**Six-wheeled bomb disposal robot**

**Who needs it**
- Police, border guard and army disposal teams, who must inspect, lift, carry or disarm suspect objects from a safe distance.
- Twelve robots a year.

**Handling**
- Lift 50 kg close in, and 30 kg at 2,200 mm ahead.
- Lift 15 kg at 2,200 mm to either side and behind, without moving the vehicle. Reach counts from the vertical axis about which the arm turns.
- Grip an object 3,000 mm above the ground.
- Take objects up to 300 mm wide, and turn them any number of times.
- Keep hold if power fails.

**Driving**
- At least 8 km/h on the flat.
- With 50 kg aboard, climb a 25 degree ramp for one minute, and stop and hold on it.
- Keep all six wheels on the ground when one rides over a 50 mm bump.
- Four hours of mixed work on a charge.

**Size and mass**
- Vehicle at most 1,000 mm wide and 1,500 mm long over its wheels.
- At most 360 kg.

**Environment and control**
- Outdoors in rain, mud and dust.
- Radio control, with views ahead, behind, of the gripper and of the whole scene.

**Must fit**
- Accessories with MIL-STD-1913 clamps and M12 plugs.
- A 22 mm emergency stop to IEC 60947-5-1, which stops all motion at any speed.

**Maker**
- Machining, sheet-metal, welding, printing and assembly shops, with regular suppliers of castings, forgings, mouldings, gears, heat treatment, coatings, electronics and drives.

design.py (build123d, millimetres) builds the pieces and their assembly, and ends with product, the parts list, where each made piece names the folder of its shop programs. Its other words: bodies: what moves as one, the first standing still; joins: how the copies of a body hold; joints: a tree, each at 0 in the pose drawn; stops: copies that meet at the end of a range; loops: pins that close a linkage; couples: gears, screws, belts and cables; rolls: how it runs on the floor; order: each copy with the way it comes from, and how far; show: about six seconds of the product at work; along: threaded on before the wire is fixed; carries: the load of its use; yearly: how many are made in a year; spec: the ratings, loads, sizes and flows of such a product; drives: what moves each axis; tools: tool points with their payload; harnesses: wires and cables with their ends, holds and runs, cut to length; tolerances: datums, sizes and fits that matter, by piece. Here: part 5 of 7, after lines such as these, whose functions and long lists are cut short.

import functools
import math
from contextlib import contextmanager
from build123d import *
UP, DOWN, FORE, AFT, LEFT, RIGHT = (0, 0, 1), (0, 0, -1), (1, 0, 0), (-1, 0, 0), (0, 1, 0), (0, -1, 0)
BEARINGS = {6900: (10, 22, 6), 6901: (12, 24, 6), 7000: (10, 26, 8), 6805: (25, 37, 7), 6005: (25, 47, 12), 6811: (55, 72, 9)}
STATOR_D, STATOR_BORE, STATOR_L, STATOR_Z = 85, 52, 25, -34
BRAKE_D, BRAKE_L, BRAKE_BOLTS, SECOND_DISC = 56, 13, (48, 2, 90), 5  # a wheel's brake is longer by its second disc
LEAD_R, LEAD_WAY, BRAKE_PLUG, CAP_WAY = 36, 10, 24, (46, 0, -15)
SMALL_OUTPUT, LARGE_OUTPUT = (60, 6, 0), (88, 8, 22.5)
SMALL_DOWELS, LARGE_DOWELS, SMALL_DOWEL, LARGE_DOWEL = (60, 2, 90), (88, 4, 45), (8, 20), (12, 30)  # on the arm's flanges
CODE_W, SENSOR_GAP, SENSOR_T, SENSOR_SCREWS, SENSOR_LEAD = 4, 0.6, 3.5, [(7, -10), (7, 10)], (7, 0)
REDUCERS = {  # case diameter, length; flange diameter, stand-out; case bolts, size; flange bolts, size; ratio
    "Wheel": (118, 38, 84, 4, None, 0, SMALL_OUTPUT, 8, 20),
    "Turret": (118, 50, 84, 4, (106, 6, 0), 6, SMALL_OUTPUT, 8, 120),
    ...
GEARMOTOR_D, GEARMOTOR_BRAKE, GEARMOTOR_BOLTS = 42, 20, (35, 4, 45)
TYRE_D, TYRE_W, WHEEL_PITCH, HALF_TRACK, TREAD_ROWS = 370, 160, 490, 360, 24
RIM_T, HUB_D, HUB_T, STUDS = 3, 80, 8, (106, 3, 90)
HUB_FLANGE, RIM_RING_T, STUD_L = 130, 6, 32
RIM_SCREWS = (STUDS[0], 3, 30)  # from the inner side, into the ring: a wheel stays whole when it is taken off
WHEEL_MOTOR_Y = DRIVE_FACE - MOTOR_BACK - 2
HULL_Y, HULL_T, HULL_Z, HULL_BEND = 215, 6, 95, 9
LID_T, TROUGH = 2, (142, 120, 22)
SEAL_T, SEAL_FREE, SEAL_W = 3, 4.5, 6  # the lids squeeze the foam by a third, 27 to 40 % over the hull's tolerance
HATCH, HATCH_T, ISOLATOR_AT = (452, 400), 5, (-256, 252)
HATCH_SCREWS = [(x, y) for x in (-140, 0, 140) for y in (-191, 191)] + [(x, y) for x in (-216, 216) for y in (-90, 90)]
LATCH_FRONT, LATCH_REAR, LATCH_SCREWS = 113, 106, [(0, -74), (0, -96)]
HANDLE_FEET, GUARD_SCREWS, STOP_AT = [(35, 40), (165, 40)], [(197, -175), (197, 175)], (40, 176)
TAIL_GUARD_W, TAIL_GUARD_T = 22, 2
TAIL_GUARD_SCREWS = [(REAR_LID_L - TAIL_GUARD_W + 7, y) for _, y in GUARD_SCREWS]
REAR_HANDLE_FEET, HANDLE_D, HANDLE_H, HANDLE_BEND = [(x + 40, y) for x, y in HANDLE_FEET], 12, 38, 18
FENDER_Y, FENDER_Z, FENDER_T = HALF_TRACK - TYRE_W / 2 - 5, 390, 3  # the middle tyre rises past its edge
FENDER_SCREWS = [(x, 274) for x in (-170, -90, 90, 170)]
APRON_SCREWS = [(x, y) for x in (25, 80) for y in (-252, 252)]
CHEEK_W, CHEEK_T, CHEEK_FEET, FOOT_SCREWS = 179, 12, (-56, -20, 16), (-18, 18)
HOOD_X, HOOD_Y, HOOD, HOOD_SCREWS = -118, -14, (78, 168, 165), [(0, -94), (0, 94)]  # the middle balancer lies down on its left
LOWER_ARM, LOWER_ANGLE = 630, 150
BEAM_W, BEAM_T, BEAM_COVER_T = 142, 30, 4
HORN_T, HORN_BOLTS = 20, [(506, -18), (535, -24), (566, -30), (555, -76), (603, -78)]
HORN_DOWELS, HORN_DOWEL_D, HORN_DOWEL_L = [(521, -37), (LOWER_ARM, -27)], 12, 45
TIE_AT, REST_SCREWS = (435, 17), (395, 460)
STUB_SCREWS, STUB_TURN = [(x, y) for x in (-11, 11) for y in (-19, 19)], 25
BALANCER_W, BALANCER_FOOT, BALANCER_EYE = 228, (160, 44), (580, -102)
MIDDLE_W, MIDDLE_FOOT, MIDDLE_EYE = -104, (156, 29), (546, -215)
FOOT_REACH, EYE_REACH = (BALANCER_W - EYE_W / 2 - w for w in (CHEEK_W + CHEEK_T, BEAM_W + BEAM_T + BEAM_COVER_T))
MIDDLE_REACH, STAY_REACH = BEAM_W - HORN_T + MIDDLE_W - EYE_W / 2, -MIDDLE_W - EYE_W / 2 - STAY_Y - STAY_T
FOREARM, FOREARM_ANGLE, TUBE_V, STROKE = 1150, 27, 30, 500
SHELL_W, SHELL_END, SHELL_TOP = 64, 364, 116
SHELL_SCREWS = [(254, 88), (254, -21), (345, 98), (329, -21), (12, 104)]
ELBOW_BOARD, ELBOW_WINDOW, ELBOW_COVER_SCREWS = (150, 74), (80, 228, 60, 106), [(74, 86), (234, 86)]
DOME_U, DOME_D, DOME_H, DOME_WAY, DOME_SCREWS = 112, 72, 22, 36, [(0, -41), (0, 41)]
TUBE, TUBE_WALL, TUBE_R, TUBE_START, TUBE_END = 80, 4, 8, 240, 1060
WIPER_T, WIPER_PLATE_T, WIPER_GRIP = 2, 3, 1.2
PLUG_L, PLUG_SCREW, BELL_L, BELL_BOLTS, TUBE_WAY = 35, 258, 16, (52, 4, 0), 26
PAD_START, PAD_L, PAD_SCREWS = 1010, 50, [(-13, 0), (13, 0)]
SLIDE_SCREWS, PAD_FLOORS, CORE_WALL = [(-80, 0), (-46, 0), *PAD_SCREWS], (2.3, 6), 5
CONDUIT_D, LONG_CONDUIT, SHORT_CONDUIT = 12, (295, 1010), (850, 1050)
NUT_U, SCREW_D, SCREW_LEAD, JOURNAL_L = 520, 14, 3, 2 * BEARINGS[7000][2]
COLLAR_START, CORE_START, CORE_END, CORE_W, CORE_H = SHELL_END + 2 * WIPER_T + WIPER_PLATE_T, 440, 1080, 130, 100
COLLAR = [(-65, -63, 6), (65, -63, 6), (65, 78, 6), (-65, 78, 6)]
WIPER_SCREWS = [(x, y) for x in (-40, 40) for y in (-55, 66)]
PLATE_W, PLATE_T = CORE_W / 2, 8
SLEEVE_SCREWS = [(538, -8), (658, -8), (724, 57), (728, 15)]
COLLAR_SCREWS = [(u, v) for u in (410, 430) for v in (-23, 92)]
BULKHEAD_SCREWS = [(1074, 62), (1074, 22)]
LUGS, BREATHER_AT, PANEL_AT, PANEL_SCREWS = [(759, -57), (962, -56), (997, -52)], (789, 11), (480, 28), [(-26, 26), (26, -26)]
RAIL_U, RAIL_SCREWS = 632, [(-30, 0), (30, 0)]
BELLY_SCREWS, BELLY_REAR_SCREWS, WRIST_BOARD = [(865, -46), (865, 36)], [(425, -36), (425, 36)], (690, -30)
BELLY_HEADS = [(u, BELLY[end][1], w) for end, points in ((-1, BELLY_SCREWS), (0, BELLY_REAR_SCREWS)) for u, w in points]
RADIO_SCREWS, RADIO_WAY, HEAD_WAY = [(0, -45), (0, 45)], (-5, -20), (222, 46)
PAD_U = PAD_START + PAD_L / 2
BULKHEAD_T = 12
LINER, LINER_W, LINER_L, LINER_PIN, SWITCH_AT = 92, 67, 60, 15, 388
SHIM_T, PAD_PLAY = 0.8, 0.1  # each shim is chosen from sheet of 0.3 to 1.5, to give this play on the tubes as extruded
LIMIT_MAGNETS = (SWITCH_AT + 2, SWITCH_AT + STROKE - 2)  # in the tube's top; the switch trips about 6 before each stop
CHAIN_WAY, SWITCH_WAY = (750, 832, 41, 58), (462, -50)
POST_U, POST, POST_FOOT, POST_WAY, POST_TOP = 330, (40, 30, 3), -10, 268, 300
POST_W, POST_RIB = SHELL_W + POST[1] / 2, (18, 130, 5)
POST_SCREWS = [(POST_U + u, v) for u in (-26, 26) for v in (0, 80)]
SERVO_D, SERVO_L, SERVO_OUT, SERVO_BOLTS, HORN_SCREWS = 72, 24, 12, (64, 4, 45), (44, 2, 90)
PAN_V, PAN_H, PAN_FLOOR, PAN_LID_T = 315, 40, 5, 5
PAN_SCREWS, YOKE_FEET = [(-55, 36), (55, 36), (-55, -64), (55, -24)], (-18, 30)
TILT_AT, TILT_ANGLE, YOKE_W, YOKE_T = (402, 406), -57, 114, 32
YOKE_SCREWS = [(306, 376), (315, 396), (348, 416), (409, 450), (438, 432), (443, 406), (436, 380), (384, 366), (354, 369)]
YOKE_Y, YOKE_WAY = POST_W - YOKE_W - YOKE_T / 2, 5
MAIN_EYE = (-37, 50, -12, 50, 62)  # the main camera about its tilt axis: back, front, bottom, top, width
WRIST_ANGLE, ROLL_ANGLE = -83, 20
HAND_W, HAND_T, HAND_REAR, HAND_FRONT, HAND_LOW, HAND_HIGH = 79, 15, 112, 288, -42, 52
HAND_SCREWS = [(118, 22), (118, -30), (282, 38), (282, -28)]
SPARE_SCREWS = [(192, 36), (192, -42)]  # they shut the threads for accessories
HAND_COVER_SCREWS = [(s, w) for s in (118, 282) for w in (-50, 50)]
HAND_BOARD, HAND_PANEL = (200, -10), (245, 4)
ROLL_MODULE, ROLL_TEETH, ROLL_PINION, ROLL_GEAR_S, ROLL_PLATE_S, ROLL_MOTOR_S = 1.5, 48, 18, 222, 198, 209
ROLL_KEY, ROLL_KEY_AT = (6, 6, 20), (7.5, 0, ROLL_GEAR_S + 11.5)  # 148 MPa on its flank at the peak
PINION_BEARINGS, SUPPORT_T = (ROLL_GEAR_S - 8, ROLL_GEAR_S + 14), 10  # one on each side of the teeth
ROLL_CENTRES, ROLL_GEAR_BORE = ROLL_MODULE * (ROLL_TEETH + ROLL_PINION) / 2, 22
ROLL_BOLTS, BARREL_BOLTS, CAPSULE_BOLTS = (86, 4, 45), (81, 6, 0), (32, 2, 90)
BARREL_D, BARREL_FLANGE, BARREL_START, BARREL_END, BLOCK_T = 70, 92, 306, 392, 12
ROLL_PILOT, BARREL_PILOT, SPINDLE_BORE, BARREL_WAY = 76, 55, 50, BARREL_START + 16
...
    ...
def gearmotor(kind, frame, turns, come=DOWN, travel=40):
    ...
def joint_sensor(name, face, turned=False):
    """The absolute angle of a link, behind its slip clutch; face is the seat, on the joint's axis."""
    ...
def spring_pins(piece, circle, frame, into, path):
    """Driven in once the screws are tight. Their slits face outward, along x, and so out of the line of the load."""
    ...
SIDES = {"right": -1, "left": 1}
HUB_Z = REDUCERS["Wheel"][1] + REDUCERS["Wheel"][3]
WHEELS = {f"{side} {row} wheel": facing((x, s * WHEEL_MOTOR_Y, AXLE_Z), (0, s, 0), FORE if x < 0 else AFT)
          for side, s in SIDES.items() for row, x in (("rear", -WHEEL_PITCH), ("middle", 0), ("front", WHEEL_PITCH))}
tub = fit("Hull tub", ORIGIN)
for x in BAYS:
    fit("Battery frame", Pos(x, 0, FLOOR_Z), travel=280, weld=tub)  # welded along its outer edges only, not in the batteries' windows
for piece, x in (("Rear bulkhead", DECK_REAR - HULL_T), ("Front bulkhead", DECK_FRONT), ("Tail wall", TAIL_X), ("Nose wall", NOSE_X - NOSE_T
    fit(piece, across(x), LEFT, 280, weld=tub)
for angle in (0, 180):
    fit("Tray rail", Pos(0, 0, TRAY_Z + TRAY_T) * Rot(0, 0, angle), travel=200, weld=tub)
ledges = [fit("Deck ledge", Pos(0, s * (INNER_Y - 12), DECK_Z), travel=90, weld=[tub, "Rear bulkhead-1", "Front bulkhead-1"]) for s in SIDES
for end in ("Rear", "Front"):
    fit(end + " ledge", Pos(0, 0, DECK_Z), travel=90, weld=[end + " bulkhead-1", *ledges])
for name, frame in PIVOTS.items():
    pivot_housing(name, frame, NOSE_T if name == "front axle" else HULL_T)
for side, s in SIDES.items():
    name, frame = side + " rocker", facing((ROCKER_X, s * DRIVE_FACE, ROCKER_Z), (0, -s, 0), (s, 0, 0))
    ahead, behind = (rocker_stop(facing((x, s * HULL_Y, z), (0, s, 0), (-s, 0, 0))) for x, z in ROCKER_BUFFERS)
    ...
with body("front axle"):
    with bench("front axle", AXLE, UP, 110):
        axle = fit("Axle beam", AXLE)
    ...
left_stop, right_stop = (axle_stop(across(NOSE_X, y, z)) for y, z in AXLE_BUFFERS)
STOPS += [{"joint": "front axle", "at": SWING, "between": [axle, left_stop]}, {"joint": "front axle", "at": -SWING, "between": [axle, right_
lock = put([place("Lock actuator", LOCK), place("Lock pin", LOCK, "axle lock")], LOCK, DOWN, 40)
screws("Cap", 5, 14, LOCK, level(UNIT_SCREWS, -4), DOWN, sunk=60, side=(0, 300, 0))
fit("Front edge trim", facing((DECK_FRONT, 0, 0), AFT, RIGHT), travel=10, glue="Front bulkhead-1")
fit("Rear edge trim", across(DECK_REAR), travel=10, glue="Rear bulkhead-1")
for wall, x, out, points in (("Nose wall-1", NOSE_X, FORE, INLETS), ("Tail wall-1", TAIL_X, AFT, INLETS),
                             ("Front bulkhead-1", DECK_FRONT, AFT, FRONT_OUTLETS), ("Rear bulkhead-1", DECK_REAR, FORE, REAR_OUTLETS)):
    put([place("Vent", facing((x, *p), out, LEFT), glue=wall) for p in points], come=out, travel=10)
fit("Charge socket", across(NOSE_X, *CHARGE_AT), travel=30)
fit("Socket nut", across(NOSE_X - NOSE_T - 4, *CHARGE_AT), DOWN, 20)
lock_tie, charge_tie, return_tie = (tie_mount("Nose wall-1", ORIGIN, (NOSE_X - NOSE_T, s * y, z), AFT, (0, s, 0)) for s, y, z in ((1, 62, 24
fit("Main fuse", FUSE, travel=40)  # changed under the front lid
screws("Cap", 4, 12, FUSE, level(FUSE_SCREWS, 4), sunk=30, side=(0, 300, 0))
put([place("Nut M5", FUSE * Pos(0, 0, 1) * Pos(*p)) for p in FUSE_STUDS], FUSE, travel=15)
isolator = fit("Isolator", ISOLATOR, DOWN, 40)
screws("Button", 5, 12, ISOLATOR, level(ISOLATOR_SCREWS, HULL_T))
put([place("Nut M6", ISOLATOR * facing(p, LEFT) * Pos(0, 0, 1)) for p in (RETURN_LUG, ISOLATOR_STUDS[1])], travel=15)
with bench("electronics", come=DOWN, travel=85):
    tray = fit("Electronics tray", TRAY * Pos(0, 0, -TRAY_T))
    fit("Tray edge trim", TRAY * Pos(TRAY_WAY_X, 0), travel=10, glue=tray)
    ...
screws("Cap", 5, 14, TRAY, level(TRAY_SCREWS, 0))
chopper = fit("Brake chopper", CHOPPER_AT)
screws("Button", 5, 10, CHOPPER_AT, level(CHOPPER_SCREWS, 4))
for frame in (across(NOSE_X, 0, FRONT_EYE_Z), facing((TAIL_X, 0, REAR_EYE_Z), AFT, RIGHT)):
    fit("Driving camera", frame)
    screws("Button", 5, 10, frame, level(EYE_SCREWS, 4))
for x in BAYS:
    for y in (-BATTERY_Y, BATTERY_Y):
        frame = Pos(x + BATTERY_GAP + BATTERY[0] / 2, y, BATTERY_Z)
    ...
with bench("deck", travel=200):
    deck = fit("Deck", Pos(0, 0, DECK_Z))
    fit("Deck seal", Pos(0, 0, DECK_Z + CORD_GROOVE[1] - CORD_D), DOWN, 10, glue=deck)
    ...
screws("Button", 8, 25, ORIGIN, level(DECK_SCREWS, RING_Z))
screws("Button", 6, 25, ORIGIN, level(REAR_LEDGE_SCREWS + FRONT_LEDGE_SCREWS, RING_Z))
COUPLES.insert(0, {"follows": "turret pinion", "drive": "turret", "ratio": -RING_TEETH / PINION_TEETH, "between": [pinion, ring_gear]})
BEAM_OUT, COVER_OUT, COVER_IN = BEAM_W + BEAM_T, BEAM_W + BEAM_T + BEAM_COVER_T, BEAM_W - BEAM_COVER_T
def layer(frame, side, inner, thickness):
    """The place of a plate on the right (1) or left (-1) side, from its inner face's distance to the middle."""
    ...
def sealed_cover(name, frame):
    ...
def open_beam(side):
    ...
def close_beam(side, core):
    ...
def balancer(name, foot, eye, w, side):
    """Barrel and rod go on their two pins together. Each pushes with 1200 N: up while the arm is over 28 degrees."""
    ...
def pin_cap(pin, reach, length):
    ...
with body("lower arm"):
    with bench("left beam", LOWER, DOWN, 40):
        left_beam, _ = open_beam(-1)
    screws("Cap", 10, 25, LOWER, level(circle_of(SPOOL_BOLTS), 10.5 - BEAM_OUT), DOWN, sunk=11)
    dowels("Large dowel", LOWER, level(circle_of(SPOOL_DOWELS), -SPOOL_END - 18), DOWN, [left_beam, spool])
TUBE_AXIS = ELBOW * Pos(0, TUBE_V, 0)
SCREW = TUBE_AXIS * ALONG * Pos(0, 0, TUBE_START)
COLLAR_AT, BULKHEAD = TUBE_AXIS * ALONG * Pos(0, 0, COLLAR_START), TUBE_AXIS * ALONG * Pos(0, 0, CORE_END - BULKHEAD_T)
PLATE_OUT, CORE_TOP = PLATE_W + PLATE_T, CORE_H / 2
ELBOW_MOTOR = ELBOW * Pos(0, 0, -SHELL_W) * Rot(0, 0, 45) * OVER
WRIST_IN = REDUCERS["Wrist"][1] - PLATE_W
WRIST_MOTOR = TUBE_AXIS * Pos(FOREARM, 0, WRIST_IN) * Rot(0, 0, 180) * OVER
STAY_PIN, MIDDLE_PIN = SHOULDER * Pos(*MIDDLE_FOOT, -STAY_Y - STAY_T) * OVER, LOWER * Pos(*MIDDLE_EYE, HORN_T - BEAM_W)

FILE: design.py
with bench("forearm", LOWER, FORE, 260), body("forearm"):
    left_shell = fit("Left elbow shell", ELBOW)
    with bench("elbow drive", ELBOW, DOWN, 80):
        servo_drive("elbow", "Elbow", ELBOW_MOTOR, "forearm", "lower arm", LOWER * Pos(LOWER_ARM, 0, -SHELL_W) * OVER)
    screws("Cap", 8, 55, ELBOW, level(ELBOW_BOLTS, 9 - SHELL_W - REDUCERS["Elbow"][1]), DOWN, sunk=9)
    with bench("telescope", ELBOW, UP, 80):
        tube = fit("Fixed tube", TUBE_AXIS)
        root_seal = fit("Root seal", TUBE_AXIS * ALONG * Pos(0, 0, SHELL_END), DOWN, 140, glue=[left_shell, "Right elbow shell-1"])
        put([place("Limit magnet", TUBE_AXIS * facing((u, TUBE / 2 - 3.5, 0), LEFT), glue=tube) for u in LIMIT_MAGNETS], TUBE_AXIS, LEFT, 10)
        corner = (TUBE - CONDUIT_D) / 2 - TUBE_WALL
        fit("Long cable tube", TUBE_AXIS * ALONG * Pos(-corner, corner, LONG_CONDUIT[0]), travel=780, glue=tube)
        with bench("screw drive", SCREW, DOWN, 830):
            plug = fit("Tube plug", SCREW)
            rings = [put([place("Screw bearing outer", at, press=plug), place("Screw bearing inner", at, "telescope screw")], SCREW, DOWN, 40)[1]
                     for at in (SCREW * Pos(0, 0, JOURNAL_L / 2), SCREW)]
            # The fitter locks the nut into the push tube first, and runs the screw into it as the sleeve goes on
            lead_screw, lead_nut = put([place("Lead screw", SCREW, "telescope screw", press=rings), place("Lead nut", SCREW * Pos(0, 0, NUT_U - TUBE_START), "sleeve")], SCREW, UP, 70)
            fit("Screw locknut", SCREW * Pos(0, 0, -4), DOWN, 30, on="telescope screw")
            with bench("telescope motor", SCREW, DOWN, 40):
                bell = SCREW * Pos(0, 0, -BELL_L)
                fit("Motor bell", bell)
                telescope_motor = gearmotor("Telescope", bell, "telescope screw")
                screws("Cap", 4, 16, bell, level(circle_of(GEARMOTOR_BOLTS), BELL_L - 7), sunk=7)
            JOINS.append([telescope_motor[1], lead_screw, "press"])
            screws("Cap", 4, 22, bell, level(circle_of(BELL_BOLTS), 0), DOWN)
        with bench("collar", SCREW, UP, 710), body("sleeve"):
            collar = fit("Sleeve collar", COLLAR_AT)
            for out in (LEFT, RIGHT, UP, DOWN):
                seat = TUBE_AXIS * facing((COLLAR_START + LINER_L / 2, -out[1] * LINER / 2, -out[2] * LINER / 2), out, FORE)
                fit("Liner shim", seat, AFT, 70)
                fit("Collar liner", seat * Pos(0, 0, SHIM_T), AFT, 70)
                fit("Small dowel", seat * Pos(LINER_PIN, 0, 4 - SMALL_DOWEL[1]), DOWN, 40, press=collar)
            fit("Wiper", COLLAR_AT * Pos(0, 0, -WIPER_T), DOWN)
            wiper_plate = fit("Wiper plate", COLLAR_AT * Pos(0, 0, -WIPER_T - WIPER_PLATE_T), DOWN)
            screws("Sunk", 4, 12, AT[wiper_plate], level(WIPER_SCREWS, 0), DOWN)
            SWITCH = TUBE_AXIS * Pos(SWITCH_AT, COLLAR[2][1], 0) * ON_TOP
            fit("Limit switch", SWITCH)
            screws("Button", 4, 10, SWITCH, [(0, -14, 3), (0, 14, 3)])
        for out in (LEFT, RIGHT, UP, DOWN):
            frame = TUBE_AXIS * facing((PAD_U, out[1] * TUBE / 2, out[2] * TUBE / 2), out, FORE)
            fit("Side shim" if out[2] else "Slide shim", frame)
            fit("Side pad" if out[2] else "Slide pad", frame * Pos(0, 0, SHIM_T))
            screws("Button", 4, 10 if out[2] else 6, frame, level(PAD_SCREWS, PAD_FLOORS[1]) if out[2] else level(SLIDE_SCREWS, PAD_FLOORS[0]), sunk=14)
        tube_tie = tie_mount(tube, TUBE_AXIS, (990, 23, TUBE / 2), UP, FORE)
        with body("sleeve"):
            with bench("sleeve", SCREW, UP, 680):
                core = fit("Sleeve core", TUBE_AXIS)
                corner = CORE_WALL + CONDUIT_D / 2
                belly_ties = [tie_mount(core, TUBE_AXIS, (590, -CORE_TOP, w), RIGHT, FORE) for w in (10, 50)]
                core_tie = fit("Tie mount", TUBE_AXIS * facing((738, CORE_WALL - CORE_TOP, 50), LEFT, FORE), FORE, 360, glue=core)
                fit("Short cable tube", TUBE_AXIS * ALONG * Pos(corner - PLATE_W, corner - CORE_TOP, SHORT_CONDUIT[0]), travel=250, glue=core)
                with bench("push tube", SCREW, UP, 570):
                    bulkhead = fit("Sleeve bulkhead", BULKHEAD)
                    fit("Push tube", SCREW * Pos(0, 0, NUT_U - TUBE_START), DOWN, weld=bulkhead)
                    bulkhead_tie = tie_mount(bulkhead, BULKHEAD, (-50, 2, BULKHEAD_T), UP, LEFT)
                wrist_board = board(TUBE_AXIS * facing((WRIST_BOARD[0], -CORE_TOP, WRIST_BOARD[1]), RIGHT, FORE))
                with bench("wrist drive", ELBOW, DOWN, 130):
                    servo_drive("wrist", "Wrist", WRIST_MOTOR, "sleeve", "hand", WRIST * Pos(0, 0, WRIST_IN) * OVER)
                    fit("Left sleeve plate", layer(ELBOW, -1, PLATE_W, PLATE_T), DOWN)
                    screws("Button", 6, 20, ELBOW, level(circle_of(REDUCERS["Wrist"][4], (FOREARM, TUBE_V)), -PLATE_OUT), DOWN)
                with bench("wrist cover", ELBOW, UP, 140):
                    sealed_cover("Wrist", TUBE_AXIS)
                for out, heads in NOSE_COVER_HEADS.items():
                    screws("Button", 4, 6, TUBE_AXIS, heads, out)
                with bench("right plate", ELBOW, UP, 40):
                    right_plate = fit("Right sleeve plate", layer(ELBOW, 1, PLATE_W, PLATE_T))
                    bearing(6805, TUBE_AXIS * Pos(FOREARM, 0, PLATE_OUT - 7), UP, "sleeve", "hand", right_plate)
                    wrist_sensor = joint_sensor("Wrist", TUBE_AXIS * Pos(FOREARM, 0, PLATE_OUT))
                for side in (-1, 1):
                    screws("Button", 5, 14, ELBOW, level(SLEEVE_SCREWS, side * PLATE_OUT), (0, 0, side))
                    screws("Button", 6, 25, ELBOW, level(BULKHEAD_SCREWS, side * PLATE_OUT), (0, 0, side))
                fit("Breather", ELBOW * Pos(*BREATHER_AT, PLATE_OUT))
                fit("Lug tube", ELBOW * Pos(*LUGS[0], -PLATE_OUT), travel=160, glue=[right_plate, "Left sleeve plate-1"])
                fit("Socket panel", ELBOW * Pos(*PANEL_AT, PLATE_OUT))
                screws("Button", 4, 10, ELBOW, level(moved(PANEL_SCREWS, PANEL_AT), PLATE_OUT + 3))
                rail = TUBE_AXIS * Pos(RAIL_U, CORE_TOP, 0) * ON_TOP
                fit("Accessory rail", rail)
                screws("Cap", 5, 16, rail, level(RAIL_SCREWS, 11), sunk=11)
                for v, out in ((CORE_TOP, LEFT), (CORE_TOP - CORE_H, RIGHT)):
                    fit("Grommet", TUBE_AXIS * facing((SWITCH_WAY[0], v, SWITCH_WAY[1]), out), travel=10, press=core)
            for side in (-1, 1):
                screws("Button", 6, 20, ELBOW, level(COLLAR_SCREWS, side * PLATE_OUT), (0, 0, side))
    with bench("right shell", ELBOW, UP, 80):
        right_shell = fit("Right elbow shell", ELBOW)
        bearing(6805, ELBOW * Pos(0, 0, SHELL_W - 7), UP, "forearm", "lower arm", right_shell)
        elbow_sensor = joint_sensor("Elbow", ELBOW * Pos(0, 0, SHELL_W))
        elbow_board = board(ELBOW * Pos(*ELBOW_BOARD, SHELL_W - 8) * OVER)
        shell_tie = tie_mount(right_shell, ELBOW, (85, -12, SHELL_W - 8), DOWN, FORE)
        fit("Grommet", ELBOW * facing((HEAD_WAY[0], SHELL_TOP, HEAD_WAY[1]), LEFT), press=right_shell)
    screws("Cap", 6, 70, ELBOW, level(SHELL_SCREWS, SHELL_W - 6.5), sunk=7)
    for side in (-1, 1):
        screws("Cap", 8, 30, TUBE_AXIS, [(PLUG_SCREW, 0, side * (SHELL_W - 8.5))], (0, 0, side), sunk=9)
    fit("Elbow cover", ELBOW * Pos(0, 0, -SHELL_W - 3), DOWN, 20)
    screws("Button", 4, 10, ELBOW, level(ELBOW_COVER_SCREWS, -SHELL_W - 3), DOWN)
    dome = ELBOW * Pos(DOME_U, SHELL_TOP, 0) * ON_TOP
    fit("Elbow dome", dome)
    screws("Button", 4, 10, dome, level(DOME_SCREWS, 4))
    fit("Radio", ELBOW * TAIL)
    screws("Cap", 5, 30, ELBOW * TAIL, level(RADIO_SCREWS, 23), sunk=7)
    with body("lower arm"):
        with bench("horn", LOWER, DOWN, 60):
            horn = fit("Elbow horn", LOWER * Pos(0, 0, -BEAM_W))
            fit("Middle pin", MIDDLE_PIN)
            balancer("middle balancer", MIDDLE_FOOT, MIDDLE_EYE, MIDDLE_W, 1)
            pin_cap(MIDDLE_PIN, MIDDLE_REACH, 50)
            fit("Stay pin", STAY_PIN, DOWN, on="turret")
        screws("Cap", 10, 25, LOWER, level(circle_of(LARGE_OUTPUT, (LOWER_ARM, 0)), 10.5 - BEAM_W), DOWN, sunk=11)
        spring_pins("Large spring pin", LARGE_DOWELS, LOWER * Pos(LOWER_ARM, 0, 4 - BEAM_W), [horn, "Elbow reducer flange-1"], [(0, 0, -40)])
joint("elbow", "lower arm", ELBOW, [LOWER_ANGLE - FOREARM_ANGLE - 160, LOWER_ANGLE - FOREARM_ANGLE + 60], moves="forearm")
drive("elbow", MOTORS["elbow"][:2], 1300, 1700, 11.5)  # 30 kg on the level forearm, fully out, asks 1200 N m
joint("telescope", "forearm", SCREW * Pos(0, 0, 500), [0, STROKE], kind="slide", moves="sleeve")
joint("telescope screw", "forearm", SCREW * Pos(0, 0, PLUG_L / 2))
COUPLES.append({"follows": "telescope screw", "drive": "telescope", "ratio": -360 / SCREW_LEAD, "between": [lead_screw, lead_nut], "unit": True})
STOPS += [{"joint": "telescope", "at": 0, "between": [wiper_plate, root_seal]}, {"joint": "telescope", "at": STROKE, "between": [collar, "Slide pad-1"]}]
drive("telescope", telescope_motor, 1900, 2600, 12)  # the brake holds 0.25 x 20 = 5 N m on the screw; the greased pads take 1200 N under 30 kg, fully out

# Right beam, covers, cheeks and outer balancers
with body("turret"):
    pin_cap(STAY_PIN, STAY_REACH, 60)
with body("lower arm"):
    screws("Cap", 10, 35, LOWER, level(HORN_BOLTS, 10.5 - BEAM_OUT), DOWN, sunk=11)
    put([place("Horn dowel", LOWER * Pos(*p, 2 - BEAM_OUT), press=[left_beam, horn]) for p in HORN_DOWELS], LOWER, DOWN)
    fit("Tie bar", LOWER * Pos(*TIE_AT), LEFT)
    close_beam(-1, left_beam)
    with bench("right beam", LOWER, UP, 100):
        right_beam, right_cover = open_beam(1)
        stub = LOWER * Pos(LOWER_ARM, 0, BEAM_W) * Rot(0, 0, STUB_TURN) * OVER
        pivot = fit("Elbow stub", stub)
        screws("Sunk", 5, 12, stub, level(STUB_SCREWS, 5))
        fit("Elbow code ring", stub * Pos(0, 0, BEAM_W - SHELL_W - CODE_W - 0.6), glue=pivot)
        beam_ties = [tie_mount(right_cover, LOWER, (u, -13, BEAM_W), UP, FORE, 40) for u in (135, 455)]
    close_beam(1, right_beam)
for side, s in SIDES.items():
    foot, eye = SHOULDER * facing((*BALANCER_FOOT, -s * (CHEEK_W + CHEEK_T)), (0, 0, -s)), LOWER * facing((*BALANCER_EYE, -s * COVER_OUT), (0, 0, -s))
    fit("Foot pin", foot, on="turret")
    fit("Eye pin", eye, on="lower arm")
    balancer(side + " balancer", BALANCER_FOOT, BALANCER_EYE, -s * BALANCER_W, -s)
    with body("turret"):
        pin_cap(foot, FOOT_REACH, 65)
    with body("lower arm"):
        pin_cap(eye, EYE_REACH, 90)

# Gripper
HAND_AXIS, ROLL = WRIST * ALONG, WRIST * Rot(ROLL_ANGLE, 0, 0) * ALONG
PINION_AXIS = HAND_AXIS * Pos(ROLL_CENTRES, 0, 0)
PINION_PHASE = Rot(0, 0, 180 + (180 - ROLL_ANGLE * ROLL_TEETH) / ROLL_PINION)


def finger_pins(piece, grip, frame, points):
    put([place(piece, frame * Pos(x, y, grip / 2)) for x, y in points], frame, UP, grip + 6)
    for x, y in points:
        fit("E-clip", frame * Pos(x, y, -grip / 2 - CLIP_ROOM - 0.75) * Rot(0, 0, 180), AFT, 12)


with bench("gripper", WRIST, DOWN, 200), body("hand"):
    fit("Hand front wall", HAND_AXIS * Pos(0, 0, HAND_FRONT - BLOCK_T))
    roll_housing = fit("Roll housing", HAND_AXIS)
    screws("Sunk", 5, 20, HAND_AXIS, level(circle_of(ROLL_BOLTS), HAND_FRONT + BEARINGS[6811][2]))
    _, roll_ring = bearing(6811, HAND_AXIS * Pos(0, 0, HAND_FRONT), UP, "hand", "palm", roll_housing)
    _, rear_ring = bearing(6005, HAND_AXIS * Pos(0, 0, ROLL_REAR), DOWN, "hand", "palm", roll_housing)
    with body("palm"):
        with bench("jaw unit", ROLL, UP, 100):
            barrel = fit("Jaw barrel", ROLL * Pos(0, 0, BARREL_START))
            fit("Cable seal", ROLL * facing((0, BARREL_D / 2, BARREL_WAY), LEFT), travel=10, press=barrel)
            jaw_motor = gearmotor("Jaw", ROLL * Pos(0, 0, BARREL_END - 5), "jaw screw", travel=100)
            screws("Sunk", 4, 12, ROLL, level(circle_of(GEARMOTOR_BOLTS), BARREL_END))
            spindle = fit("Roll spindle", ROLL, DOWN, 40, press=[roll_ring, rear_ring])
            screws("Button", 5, 12, ROLL, level(circle_of(BARREL_BOLTS), BARREL_START + 5))
            block = fit("Palm block", ROLL * Pos(0, 0, BARREL_END))
            screws("Cap", 6, 16, ROLL, level(BLOCK_SCREWS, BARREL_END + BLOCK_T - 7), sunk=7)
            fit("Palm bush", ROLL * Pos(0, 0, BARREL_END + BLOCK_T), press=block)
            with bench("jaw rack", ROLL, UP, 40):
                nut_at = ROLL * Pos(0, 0, RACK_FRONT)
                jaw_screw, jaw_nut = put([place("Jaw screw", ROLL, "jaw screw"), place("Jaw nut", nut_at, "jaw rack")])
                rack = fit("Jaw rack", nut_at, DOWN, 80, on="jaw rack", glue=jaw_nut)
            with bench("nose block", ROLL, UP, 30):
                block = fit("Nose block", ROLL * Pos(0, 0, NOSE_S))
                fit("Screw bush", ROLL * Pos(0, 0, NOSE_S) * OVER, press=block)
            for frame in (PALM, PALM * OVER):
                fit("Palm plate", frame * Pos(0, 0, PALM_GAP / 2))
                screws("Sunk", 5, 14, frame, level(PALM_SCREWS, PALM_GRIP / 2))
            finger_gears = {}
            for side, s in SIDES.items():
                finger, guide, jaw = (f"{side} {part}" for part in ("finger", "finger guide", "jaw"))
                inner = PALM * Pos(FINGER_S, s * FINGER_W) * Rot(0, 0, s * FINGER_SHUT)
                outer = PALM * Pos(FINGER_S + OUTER_PIVOT[0], s * (FINGER_W + OUTER_PIVOT[1])) * Rot(0, 0, s * FINGER_SHUT)
                tip = inner * Pos(FINGER_L, 0) * Rot(0, 0, -s * FINGER_SHUT) * (ORIGIN if s > 0 else OVER)
                with bench(finger, PALM, (0, s, 0), 90):
                    with body(finger):
                        finger_gears[side] = fit("Finger gear", inner)
                        links = [fit("Inner link", frame * Pos(0, 0, WHEEL_T / 2)) for frame in (inner, inner * OVER)]
                        put([place("Dowel", inner * Pos(*p, -JAW_GRIP / 2), press=[finger_gears[side], *links]) for p in LINK_DOWELS], inner)
                    jaw_block = fit("Jaw", tip, FORE, on=jaw)
                    put([place("Jaw pad", tip * facing((x, JAW_FACE + JAW_PAD[2], 0), RIGHT, FORE), jaw, glue=jaw_block) for x in JAW_PADS], tip, RIGHT, 10)
                    with bench(guide, tip, LEFT, 40), body(guide):
                        fit("Outer link", outer * Pos(0, 0, WHEEL_T / 2))
                        put([place("Link post", outer * Pos(*p, -WHEEL_T / 2)) for p in LINK_POSTS], outer, DOWN)
                        fit("Outer link", outer * OVER * Pos(0, 0, WHEEL_T / 2))
                        for frame in (outer, outer * OVER):
                            screws("Button", 4, 12, frame, level(LINK_POSTS, JAW_GRIP / 2))
                    with body(jaw):
                        finger_pins("Jaw pin", JAW_GRIP, tip, [(0, 0), OUTER_PIVOT])
                swing = FINGER_OPEN - FINGER_SHUT
                joint("jaws" if s > 0 else finger, "palm", inner, sorted((0, s * swing)), moves=finger)
                joint(guide, "palm", outer)
                joint(jaw, finger, tip)
                LOOPS.append({"between": [jaw, guide], "at": spot(tip, *OUTER_PIVOT), "axis": way(PALM, UP)})
            finger_pins("Palm pin", PALM_GRIP, PALM, FINGER_PIVOTS)
            fit("Rangefinder", PALM * Pos(0, 0, PALM_GRIP / 2))
            screws("Cap", 4, 16, PALM, level(TOOL_SCREWS, PALM_GRIP / 2 + 11), sunk=47)
            lamp = fit("Gripper lamp", PALM * Pos(0, 0, PALM_GRIP / 2 + FINDER_H))
            screws("Cap", 4, 12, AT[lamp], level(LAMP_SCREWS, 6), sunk=31)
            strut = fit("Tool strut", PALM * OVER * Pos(0, 0, PALM_GRIP / 2))
            screws("Cap", 4, 25, PALM * OVER, level(TOOL_SCREWS, PALM_GRIP / 2 + 20), sunk=40)
        fit("Roll key", ROLL * Pos(*ROLL_KEY_AT), FORE, 10)
        roll_gear = fit("Roll gear", ROLL * Pos(0, 0, ROLL_GEAR_S), DOWN, 40)
        fit("Roll locknut", ROLL * Pos(0, 0, ROLL_GEAR_S - 6), DOWN, 20)
    with bench("roll drive", HAND_AXIS, DOWN, 50):
        frame = HAND_AXIS * Pos(0, 0, ROLL_PLATE_S)
        motor_plate = fit("Roll motor plate", frame)
        roll_motor = put([place("Roll gearmotor", PINION_AXIS * Pos(0, 0, ROLL_MOTOR_S)),
                          place("Roll gearmotor output", PINION_AXIS * Pos(0, 0, ROLL_MOTOR_S) * PINION_PHASE, "roll pinion")], frame, DOWN, 20)
        screws("Cap", 4, 16, PINION_AXIS, level(circle_of(GEARMOTOR_BOLTS), ROLL_MOTOR_S + 6.5), sunk=5)
        with bench("roll pinion", frame):
            roll_pinion = fit("Roll pinion", PINION_AXIS * Pos(0, 0, ROLL_GEAR_S) * PINION_PHASE, on="roll pinion", press=roll_motor[1])
            for number, s, come, seat in zip((6901, 6900), PINION_BEARINGS, (DOWN, UP), (motor_plate, ())):
                bearing(number, PINION_AXIS * Pos(0, 0, s), come, "hand", "roll pinion", seat, roll_pinion)
        put([place("Roll slip ring", frame), place("Roll slip rotor", frame, "palm", press=spindle)], frame, DOWN, 30)
        screws("Cap", 3, 10, frame, level(circle_of(CAPSULE_BOLTS), -3), DOWN)
    fit("Pinion support", HAND_AXIS * Pos(0, 0, PINION_BEARINGS[1]), path=[(0, 0, 8), (80, 0, 0)])
    left_cheek = fit("Left hand cheek", WRIST * Pos(0, 0, -HAND_W), DOWN)
    fit("Hand rear wall", HAND_AXIS * Pos(0, 0, HAND_REAR), path=[(0, 0, -44), (0, 120, 0)])
    screws("Button", 6, 25, WRIST, level(HAND_SCREWS, -HAND_W - HAND_T), DOWN)
    screws("Button", 5, 25, WRIST, level(ROLL_PLATE_SCREWS + SUPPORT_SCREWS, -HAND_W - HAND_T), DOWN)
HAND_OUT, HAND_TOP, HAND_BOTTOM = HAND_W + HAND_T, WRIST * Pos(0, HAND_HIGH, 0) * ON_TOP, WRIST * Pos(0, HAND_LOW, 0) * SIDE
GRIPPER_EYE, BAR = WRIST * Pos(*HAND_EYE, -HAND_OUT - 5) * Rot(0, 0, HAND_EYE_TILT), HAND_AXIS * Pos(0, BAR_T, BAR_S - 6)
with body("hand"):
    screws("Sunk", 8, 30, WRIST, level(circle_of(SMALL_OUTPUT), -HAND_OUT), DOWN)
    spring_pins("Small spring pin", SMALL_DOWELS, WRIST * Pos(0, 0, -HAND_W - 11), [left_cheek, "Wrist reducer flange-1"], [(0, 0, -40)])
    with bench("right cheek", WRIST, UP, 40):
        right_cheek = fit("Right hand cheek", WRIST * Pos(0, 0, HAND_W))
        fit("Channel cover", AT[right_cheek], DOWN, glue=right_cheek)
        stub = WRIST * Pos(0, 0, HAND_W) * OVER
        pivot = fit("Wrist stub", stub)
        screws("Sunk", 5, 12, stub, level(STUB_SCREWS, 5))
        fit("Code ring", stub * Pos(0, 0, 1), glue=pivot)
        cheek_tie = tie_mount(right_cheek, WRIST, (137, 37, HAND_W + 12), DOWN, FORE, 20)
        hand_board = board(WRIST * facing((*HAND_BOARD, HAND_W), DOWN, AFT))
        frame = WRIST * Pos(*HAND_PANEL, HAND_OUT) * Rot(0, 0, 90)
        fit("Socket panel", frame)
        screws("Button", 4, 8, frame, level(PANEL_SCREWS, 3))
        screws("Button", 6, 12, WRIST, level(SPARE_SCREWS, HAND_OUT))
    screws("Button", 6, 25, WRIST, level(HAND_SCREWS, HAND_OUT))
    with bench("gripper camera", WRIST, DOWN, 20):
        camera = fit("Gripper camera", GRIPPER_EYE)
        fit("Camera bezel", GRIPPER_EYE * facing((52, 0, -28), FORE, DOWN), glue=camera)
        camera_tie = tie_mount(camera, GRIPPER_EYE, (0, 27, -28), LEFT, FORE)
        fit("Camera bracket", WRIST * Pos(0, 0, -HAND_OUT - 5))
        screws("Button", 6, 12, GRIPPER_EYE, level(HAND_EYE_SCREWS, 5))
    screws("Button", 6, 20, WRIST, level(BRACKET_SCREWS, -HAND_OUT - 5), DOWN)
    with bench("hand top", HAND_TOP, UP, 80):
        top_cover = fit("Hand top cover", HAND_TOP)
        bar_posts = put([place("Bar post", BAR * Pos(0, 0, s)) for s in BAR_POSTS], BAR, LEFT)
        screws("Button", 4, 10, HAND_TOP, level(BAR_SCREWS, 0), DOWN)
        with bench("accessory bar", BAR, UP, 60):
            bar = fit("Accessory bar", BAR)
            fit("Line eye", WRIST * Pos(LINE_EYE_S, BAR_T - BAR_D / 2), RIGHT, weld=bar)
        JOINS += [[bar, post, "glue"] for post in bar_posts]
        fit("Grommet", HAND_TOP * Pos(*EYE_WAY, 3), travel=10, press=top_cover)
    screws("Button", 4, 10, HAND_TOP, level(HAND_COVER_SCREWS, 3))
    fit("Hand bottom cover", HAND_BOTTOM)
    screws("Button", 4, 10, HAND_BOTTOM, level(HAND_COVER_SCREWS, 3))
    fit("Star knob", HAND_BOTTOM * Pos(HAND_FRONT - BLOCK_T / 2, KNOB_W, 3), travel=20)
fit("Feeler", PALM * OVER * Pos(0, 0, PALM_GRIP / 2) * FEELER_AT, travel=20, on="palm", glue=strut)
joint("wrist", "sleeve", WRIST, [-110 - WRIST_ANGLE, 110 - WRIST_ANGLE], moves="hand")
drive("wrist", MOTORS["wrist"][:2], 280, 480, 36)
joint("jaw roll", "hand", HAND_AXIS * Pos(0, 0, ROLL_REAR + 28), moves="palm")
joint("roll pinion", "hand", PINION_AXIS * Pos(0, 0, ROLL_MOTOR_S - 6))
joint("jaw screw", "palm", ROLL * Pos(0, 0, NOSE_S + 5))
joint("jaw rack", "palm", nut_at, [0, round(RACK_TRAVEL, 2)], kind="slide")
COUPLES += [{"follows": "roll pinion", "drive": "jaw roll", "ratio": -ROLL_TEETH / ROLL_PINION, "between": [roll_pinion, roll_gear]},
            {"follows": "jaw rack", "drive": "jaws", "ratio": math.radians(FINGER_R), "between": [rack, finger_gears["left"]]},
            {"follows": "right finger", "drive": "jaw rack", "ratio": -1 / math.radians(FINGER_R), "between": [finger_gears["right"], rack]},
            {"follows": "jaw screw", "drive": "jaw rack", "ratio": -360 / JAW_LEAD, "between": [jaw_screw, jaw_nut], "unit": True}]
drive("jaw roll", roll_motor, 38, 57, 72)  # the brake holds 0.25 x 400 = 100 N m
# Each finger grips with 450 N, 580 at peak: the screw then takes 12.8 and 16.4 N m, the teeth at most 390 MPa at the root and 1200 on the flank
drive("jaws", jaw_motor, 70, 90, 3.05, False)  # the screw locks itself

# Camera post and head, antennas
POST_AXIS, PAN_SERVO = ELBOW * Pos(POST_U, 0, POST_W) * ON_TOP, PAN * Pos(0, 0, PAN_FLOOR) * OVER
TILT_W = YOKE_W + PAN_FLOOR
TILT_SERVO, MAIN_CAMERA = ELBOW * Pos(*TILT_AT, TILT_W) * OVER, TILT * Pos(0, 0, TILT_W - SERVO_OUT)

with body("forearm"):
    with bench("camera post", ELBOW, UP, 120):
        post = fit("Camera post", POST_AXIS * Pos(0, 0, POST_FOOT))
        post_flange = fit("Post flange", POST_AXIS * Pos(0, 0, POST_TOP), weld=post)
        fit("Post rib", POST_AXIS * facing((POST[0] / 2, POST_RIB[2] / 2, POST_TOP), RIGHT, FORE), FORE, 30, weld=[post, post_flange])
        fit("Grommet", POST_AXIS * facing((-POST[0] / 2, 0, POST_WAY), AFT), travel=10, press=post)
        post_tie = tie_mount(post, POST_AXIS, (-POST[0] / 2, 0, 185), AFT, UP)
        with bench("camera head", PAN, UP, 20), body("camera pan"):
            fit("Pan box", PAN)
            pan_servo = put([place("Head servo", PAN_SERVO), place("Head servo output", PAN_SERVO, "forearm")], PAN)
            screws("Sunk", 3, 10, PAN, level(circle_of(SERVO_BOLTS), 0), DOWN)
            with bench("tilt housing", PAN, UP, 20):
                fit("Tilt housing", ELBOW * Pos(0, 0, YOKE_W))
                tilt_servo = put([place("Head servo", TILT_SERVO), place("Head servo output", TILT * Pos(0, 0, TILT_W) * OVER * Rot(0, 0, 90), "camera tilt")], ELBOW)
                screws("Sunk", 3, 10, ELBOW, level(circle_of(SERVO_BOLTS, TILT_AT), YOKE_W), DOWN)
                fit("Pan lid", PAN * Pos(0, 0, PAN_H), DOWN)
                screws("Button", 4, 12, PAN, [(x, YOKE_Y, PAN_H) for x in YOKE_FEET], DOWN)
            screws("Button", 4, 12, PAN, level(PAN_SCREWS, PAN_H + PAN_LID_T))
            fit("Tilt cover", ELBOW * Pos(0, 0, YOKE_W + YOKE_T))
            screws("Button", 4, 10, ELBOW, level(YOKE_SCREWS, YOKE_W + YOKE_T + 3))
            with body("camera tilt"):
                camera = fit("Main camera", MAIN_CAMERA, DOWN, 90)
                screws("Cap", 4, 16, MAIN_CAMERA, level(moved(circle_of(HORN_SCREWS), (0, 0), 90), -8), DOWN, sunk=55)
                fit("Camera hood", MAIN_CAMERA * facing((38, (MAIN_EYE[2] + MAIN_EYE[3]) / 2, -MAIN_EYE[4] / 2), FORE, DOWN), glue=camera)
        screws("Cap", 4, 16, POST_AXIS, level(circle_of(HORN_SCREWS), POST_TOP), DOWN)
    fit("Post clamp", ELBOW * Pos(0, 0, SHELL_W), clamp=post)
    screws("Cap", 5, 45, ELBOW, level(POST_SCREWS, SHELL_W + POST[1] + 6))
    for antenna in ANTENNAS:
        fit("Antenna", ELBOW * TAIL * antenna, travel=20)
joint("camera pan", "forearm", PAN, [-170, 170])
joint("camera tilt", "camera pan", TILT * Pos(0, 0, TILT_W), [0, 120])
drive("camera pan", pan_servo[::-1], 4, 8, 60, False)
drive("camera tilt", tilt_servo, 4, 8, 60, False)

# Covers, fenders, lids and wheels
fit("Belly hatch", Pos(0, 0, HULL_Z - HATCH_T), DOWN, 40)
screws("Sunk", 5, 10, ORIGIN, level(HATCH_SCREWS, HULL_Z - HATCH_T), DOWN)
with body("sleeve"):
    with bench("belly cover", ELBOW, RIGHT, 60):
        sealed_cover("Belly", ELBOW)
    screws("Button", 4, 6, ELBOW, BELLY_HEADS[:2], RIGHT)
    screws("Button", 4, 8, ELBOW, BELLY_HEADS[2:], RIGHT)
with body("turret"):
    fit("Turret hood", TURRET * Pos(HOOD_X, HOOD_Y), path=[(0, 0, 200), (0, -17, 0), (400, 0, 0)])
    screws("Button", 5, 12, TURRET * Pos(HOOD_X, HOOD_Y), level(HOOD_SCREWS, 5), sunk=20)
for side, s in SIDES.items():
    fit(side.capitalize() + " fender", ORIGIN, path=[(0, s * 5, 0), (0, 0, 20), (0, s * 200, 0)])
    screws("Button", 5, 8, ORIGIN, [(x, s * (HULL_Y + FENDER_T), z) for x, z in FENDER_SCREWS], (0, s, 0))
put([place("Apron", APRON)], path=[(0, 0, 18), (-2, 0, 0), (0, 0, 32), (300, 0, 0)])
screws("Button", 4, 10, APRON, level(APRON_SCREWS, FENDER_T))
put([place("Nut M4", APRON * Pos(*p, -FENDER_T) * OVER) for p in APRON_SCREWS], APRON, DOWN, 10)
for piece, edge, feet in (("Front lid", FRONT_LID, HANDLE_FEET), ("Rear lid", REAR_LID, REAR_HANDLE_FEET)):
    fit(piece + " seal", ORIGIN, travel=8, glue=tub)
    lid = edge * Pos(0, 0, SEAL_T)
    with bench(piece.lower(), lid, path=[(0, 0, 30 if piece == "Front lid" else 4), (300, 0, 30 if piece == "Front lid" else 0)]):
        fit(piece, lid)
        fit("Lid handle", lid * Pos(*feet[0], LID_T - TROUGH[2]))
        screws("Button", 5, 10, lid, level(feet, -TROUGH[2]), DOWN)
        if piece == "Front lid":
            fit("Nose guard", lid * Pos(0, 0, LID_T))
            screws("Button", 5, 10, lid, level(GUARD_SCREWS, LID_T + 2))
            put([place("Nut M5", lid * Pos(*p) * OVER) for p in GUARD_SCREWS], lid, DOWN, 10)
            fit("Stop legend", lid * Pos(*STOP_AT, LID_T))
            fit("Stop button", lid * Pos(*STOP_AT, LID_T + 1))
            fit("Stop button nut", lid * Pos(*STOP_AT, -4), DOWN)
        else:
            fit("Tail guard", lid * Pos(0, 0, LID_T))
            screws("Button", 5, 10, lid, level(TAIL_GUARD_SCREWS, LID_T + TAIL_GUARD_T))
            put([place("Nut M5", lid * Pos(*p) * OVER) for p in TAIL_GUARD_SCREWS], lid, DOWN, 10)
for latch in LATCHES:
    fit("Latch", latch, path=[(0, 0, 5), (0, 100, 0), (0, 0, 200)])
    screws("Button", 4, 8, latch, level(LATCH_SCREWS, 2))
for name, frame in WHEELS.items():
    middle = frame * Pos(0, 0, HALF_TRACK - WHEEL_MOTOR_Y)
    with body(name):
        with bench(name, frame, UP, 120):
            rim = fit("Rim half", middle * Rot(0, 180, 0))
            tyre = fit("Tyre", middle, travel=160, press=rim)
            fit("Rim half", middle, travel=90)
            fit("Rim ring", middle * Pos(0, 0, RIM_T), travel=90)
            screws("Button", 6, 12, middle, level(circle_of(RIM_SCREWS), -RIM_T), DOWN)
        put([place("Nut M10", middle * Pos(*p, RIM_T + RIM_RING_T)) for p in circle_of(STUDS)], frame, UP, 80)
        fit("Hub cap", frame * Pos(0, 0, HUB_Z + 17), travel=80)
        screws("Button", 6, 20, frame, [(0, 0, HUB_Z + 29)])


# ---------------------------------------------------------------- wiring, but for the leads of the cameras and the lamp
# Battery: 4 x 12 V 36 Ah, each with its plus post to the right. From minus: rear left, rear right, front left, front right; 0, 12, 24, 36, 48 V.
# Plus goes through the 80 A main fuse to the contactor, the 12 V converter (5 A fuse) and the charging socket (10 A fuse).
# The isolator, in the pack's minus, switches the whole robot off. The charging socket returns to its battery side, so the pack charges with the key out.
# 48 V rail, 65 A: from the contactor, through four 25 A fuses, on three wires of each bus branch to three wheel boards and five drive boards.
# The boards hold each branch to 19 A and the rail to 65 A, driving and braking, so peak torques are for low speeds.
# A wheel motor takes 7 A without end, 15 A on 30 degrees for two minutes, watched by its thermistor, and 21 A for seconds.
# What a full battery cannot take downhill, the brake chopper burns from 59 V.
# 12 V rail, 15 A: from the converter, through 5 A to the hull's boards and 7.5 A to the arm's. Each drive board fuses its thin outputs again.
# The stop button (power board J9) opens RUN, which feeds the contactor's coil (J10) and, along the bus, every gate driver of bridges and brakes:
# the bridges open and the brakes fall in at any speed, without the controllers.
# On the elbow board RUN also holds a 5 A relay, coil 12 V 0.4 W, in the supply of J6; the other drive boards have a link in its place.
# Video: the bus has one pair, and each drive board joins a camera to it only when told to. The main camera also has the radio's second channel.
# CAN runs at 250 kbit/s, and is ended with 120 ohm on the power board and in the hand.
# Wheel board   J4, J1: motor; brake, sensors   J5, J2: the same         J7: 48 V            J6: 12 V, CAN and video
# left          middle wheel                    rear wheel                                   rear camera
# right         rear wheel                      middle wheel             brake chopper       computer
# front         right wheel                     left wheel                                   front camera
# Drive board   J1: motor, brake, sensors   J2: motor, brake, sensors    J4: bus onward      J5, J6: 12 V, CAN and video
# deck          turret                      axle lock                    turret slip ring
# shoulder                                  shoulder                     elbow board
# elbow         elbow                       telescope                    wrist board         radio; pan, tilt and main camera
# wrist         wrist                       telescope's limit switch     hand board          sockets
# hand          jaw roll                    jaws and lamp, by slip ring  rangefinder         sockets; gripper camera

BUS_PINS = ["GND", "GND", "GND", "+12V", "CANH", "VID_P", "+48V", "+48V", "+48V", "RUN", "CANL", "VID_N"]
UNIT_PINS = {5: ["+12V_5", "CANH", "VID_P_5", "VID_P_6", "GND", "CANL", "VID_N_5", "VID_N_6"], 6: ["+12V_6", "CANH", "VID_P_6", "GND", "CANL", "VID_N_6"]}
UNIT_ORDER = {5: (1, 5, 2, 6, 3, 7), 6: (1, 4, 2, 5, 3, 6)}  # supply, CAN and video, pair by pair
CONVERTER_PINS = ["VIN", None, "+12V", "+12V", "GND", None, "GND", "GND"]
COLOURS = {"+48V": "red", "+12V": "orange", "+5V": "pink", "GND": "black", "CANH": "yellow", "CANL": "green", "VID_P": "white", "VID_N": "violet",
           "ENC": "white", "JOINT": "grey", "TEMP": "grey", "RUN": "blue", "VIN": "red", "CHARGE": "red", "BRAKE": "violet", "U": "brown", "V": "grey", "W": "blue"}
CUT_LENGTHS = {"Right rear wheel": [45, 45, 45, 35, 480, 105, 85], "Right middle wheel": [45, 45, 45, 35, 430, 65, 80], "Left middle wheel": [45, 45, 45, 35, 385, 50, 56],
               "Left rear wheel": [45, 45, 45, 35, 435, 90, 70], "Right front wheel": [60, 55, 38, 50, 605, 100, 80], "Left front wheel": [60, 55, 38, 50, 580, 65, 80],
               "Bus 1": [190], "Bus 2": [175], "Bus 3": [85], "Bus 4": [70], "Turret drive": [36, 35, 32, 185, 90], "Joint sensor 1": [55], "Turret feed": [285],
               "Converter": [245], "Brake chopper": [385], "Charge lead": [560, 145], "Axle lock": [465, 150], "Front camera": [420], "Rear camera": [495], "Computer": [80],
               "Battery minus": [490], "Isolator link": [130], "Charge return": [280, 240, 430, 145], "Rear link": [68], "Front link": [68], "Long link": [330, 250, 435],
               "Battery plus": [160], "Supply": [340], "Switched supply": [150], "Standby supply": [200], "Contactor coil": [215], "Stop button": [635],
               "Slip ring": [105, 95], "Shoulder drive": [41, 45, 38, 215, 140, 33], "Joint sensor 2": [70], "Lower arm": [190, 302, 330, 380, 105],
               "Elbow drive": [36, 35, 32, 115, 130], "Joint sensor 4": [50], "Telescope drive": [110], "Radio": [285], "Camera post": [345, 145], "Camera head": [90],
               "Main camera": [42], "Telescope": [1000, 385, 170], "Limit switch": [110, 360], "Sleeve sockets": [175, 180],
               "Wrist": [160, 75, 315, 34, 33, 30, 95, 50, 45, 285, 80], "Joint sensor 3": [45], "Jaw roll": [190], "Roll slip ring": [75, 100, 45],
               "Palm": [34, 28, 120, 31, 85], "Hand sockets": [135], "Gripper camera": [305, 135]}
THREADED = {"fitted_in_place": True}  # the crimped wires are threaded first, and then pushed into their housing
UNIT_PLUG, ARM_AMPS = "Micro-Fit 2x3", (19, 6.4)
HARNESSES = []


def motor_pins(motor):
    return ["+5V", "GND", f"ENC_{motor}", f"JOINT_{motor}", "+12V_5", "+48V_F", f"BRAKE_{motor}", f"U_{motor}", f"V_{motor}", f"W_{motor}"]


def phase_pins(motor):
    return [f"{phase}_{motor}" for phase in "UVWUVW"]


def signal_pins(motor):
    return ["+5V", "GND", f"ENC_{motor}", None, f"TEMP_{motor}", "+48V_F", f"BRAKE_{motor}", "GND"]


def fused_rails(branch):
    """The power board's names for the two supplies of a branch, behind their fuses."""
    return {"+48V": f"+48V_{branch}", "+12V": "+12V_ARM" if branch == 4 else "+12V_HULL"}


class Harness:
    """Ends, holds and runs of one harness. Each free length is taken from the cut list, in turn."""

    def __init__(self, name, after):
        self.name, self.ends, self.holds, self.runs, self.wires, self.cables, self.lengths = name, {}, {}, [], [], [], iter(CUT_LENGTHS.get(name, []))
        HARNESSES.append({"name": name, "after": after, "ends": self.ends, "holds": self.holds, "runs": self.runs, "wires": self.wires, "cables": self.cables})

    def plug(self, on, socket, **words):
        name = f"{on.lower().replace('-', ' ')} J{socket}"
        self.ends[name] = {"board": on, "ref": f"J{socket}", "keyed": "numbered sleeve", **words}
        return name

    def lead(self, on, frame, point, out, by="lead", row=None, **words):
        name = f"{on.lower().replace('-', ' ')} {by.split()[0]} {len(self.ends) + 1}"
        self.ends[name] = {"on": on, "by": by, "at": spot(frame, *point), "out": way(frame, out), **words} | ({"row": way(frame, row)} if row else {})
        return name

    def tie(self, mount, lift=7, after=None):
        name = f"tie {len(self.holds) + 1}"
        self.holds[name] = {"tie": mount, "at": spot(AT[mount], 0, 0, lift), "along": way(AT[mount], FORE), "after": after or mount}
        return name

    def fork(self, frame, point, along):
        name = f"fork {len(self.holds) + 1}"
        self.holds[name] = {"at": spot(frame, *point), "along": way(frame, along)}
        return name

    def run(self, *stops, frame=ORIGIN, **words):
        """Points in round brackets lie in the frame."""
        via = []
        for stop in stops[:-1]:
            via += [stop, next(self.lengths, 0)] if isinstance(stop, str) else [spot(frame, *stop) if isinstance(stop, tuple) else stop]
        self.runs.append({"via": [*via, stops[-1]], **words})

    def wire(self, start, end, nets, pins, gauge, amps, rails=None):
        """Single wires from the pins of a plug; rails are other names that nets have there."""
        for pin in pins:
            net = nets[pin - 1]
            taken = sum(w[2].startswith(end + ".") or w[1].startswith(end + ".") for w in self.wires)
            self.wires.append([f"{rails[net]}>{net}" if rails and net in rails else net, f"{start}.{pin}", f"{end}.{pin if 'board' in self.ends[end] else taken + 1}",
                               f"AWG{gauge} PTFE {COLOURS.get(net) or COLOURS[net[:-2]]}", amps])

    def single(self, net, start, end, kind, amps):
        self.wires.append([net, start + ".1", end + ".1", kind, amps])

    def cable(self, start, end, kind, nets, pins, amps, heavier=""):
        """A jacketed lead. Its first two cores carry the load."""
        cores = [[nets[pin - 1], str(pin), str(k), COLOURS.get(nets[pin - 1]) or COLOURS[nets[pin - 1][:-2]], amps if k < 3 else 0.05] for k, pin in enumerate(pins, 1)]
        for core in cores[:2]:
            core[3] += heavier
        self.cables.append({"kind": kind, "from": start, "to": end, "cores": cores})

    def unit_cable(self, start, end, socket, amps, more=()):
        pins = UNIT_ORDER[socket] + more
        self.cable(start, end, f"{len(pins)}x0.14 twisted-pair cable", UNIT_PINS[socket], pins, amps, " 0.34 mm2")

    def bus(self, start, end, amps_48, amps_12, rails=None):
        self.wire(start, end, BUS_PINS, (7, 8, 9), 18, round(amps_48 / 3, 1), rails)
        back = round((amps_48 + amps_12) / 3, 1)
        self.wire(start, end, BUS_PINS, (1, 2, 3), 16 if back > 8 else 18, back)
        self.wire(start, end, BUS_PINS, (4,), 18, amps_12, rails)
        self.wire(start, end, BUS_PINS, (10, 5, 11, 6, 12), 26, 0.1)

    def unit(self, start, end, socket, amps):
        self.wire(start, end, UNIT_PINS[socket], UNIT_ORDER[socket][:2], 22, amps)
        self.wire(start, end, UNIT_PINS[socket], UNIT_ORDER[socket][2:], 26, 0.05)

    def inline(self, other, on, frame, point, out, by, **words):
        """A plug pair between this harness and a unit's own lead; out points into this harness."""
        pair = {"on": on, "by": by, "at": spot(frame, *point), **words}
        other.ends["pair"] = pair | THREADED | {"out": way(frame, tuple(-v for v in out))}
        self.ends["pair"] = pair | {"out": way(frame, out), "mates": other.name + ".pair"}
        return "pair"

    def sensor(self, name, start, channel, on, bend, point, out, frame=ORIGIN, **words):
        """A joint sensor's lead, round one bend to its plug pair. It shares the 5 V of its motor's encoder."""
        own = Harness(name.replace("-", " "), name)
        lead, pair = own.lead(name, AT[name], (*SENSOR_LEAD, 0), DOWN, row=LEFT), self.inline(own, on, frame, point, out, "PicoBlade 3", **words)
        own.run(lead, bend, pair, frame=frame)
        own.wire(pair, lead, ["+5V", "GND", f"JOINT_{channel}"], (1, 2, 3), 26, 0.05)
        self.wire(start, pair, motor_pins(channel), (1, 2, 4), 26, 0.05)
        return pair

    def gearmotor(self, start, end, channel):
        self.wire(start, end, motor_pins(channel), (8, 9, 10), 22, 2.5)
        self.wire(start, end, motor_pins(channel), (1, 2, 3), 26, 0.05)

    def servo(self, name, start, channel, reach=62, phases=None):
        """The lead of a motor and the plugs of its brake and encoder, up to the fork where they meet. A wheel's phases have a plug of their own."""
        stator, _, brake, encoder, frame = MOTORS[name]
        fork = self.fork(frame, (reach, 0, -58), FORE) if reach else self.fork(frame, (LEAD_R, 0, -90), DOWN)
        nets, winding = signal_pins(channel) if phases else motor_pins(channel), self.lead(stator, frame, (LEAD_R, 0, STATOR_Z), DOWN, row=LEFT, after=encoder)
        self.run(winding, (LEAD_R + 1, 0, -50), fork, frame=frame)
        if phases:
            self.wire(phases, winding, phase_pins(channel), (4, 5, 6), 14, 15)
            self.wire(start, winding, nets, (5, 8), 26, 0.01)
        else:
            self.wire(start, winding, nets, (8, 9, 10), 18, 7)
        for on, by, point, pins, amps in ((brake, "JST GH 2", (BRAKE_PLUG, 20, -52), (6, 7), 0.15), (encoder, "JST GH 3", (18, 0, -60 - SECOND_DISC * (name in WHEELS)), (1, 2, 3), 0.05)):
            end = self.lead(on, frame, point, FORE, by, LEFT, after=encoder)
            self.run(end, fork)
            self.wire(start, end, nets, pins, 26, amps)
        return fork

    def wheel(self, name, on, channel, reach, mount, points, last_mount):
        """From a wheel's motor to the tray, where it branches to its two plugs."""
        signals, phases = (self.plug(on, first + "AB".index(channel), **THREADED) for first in (1, 4))
        fork, first, last = self.servo(name, signals, channel, reach, phases), self.tie(mount, 7.5), self.tie(last_mount, 7.5)
        self.run(fork, first, *points, last)
        self.run(last, signals)
        self.run(last, phases)
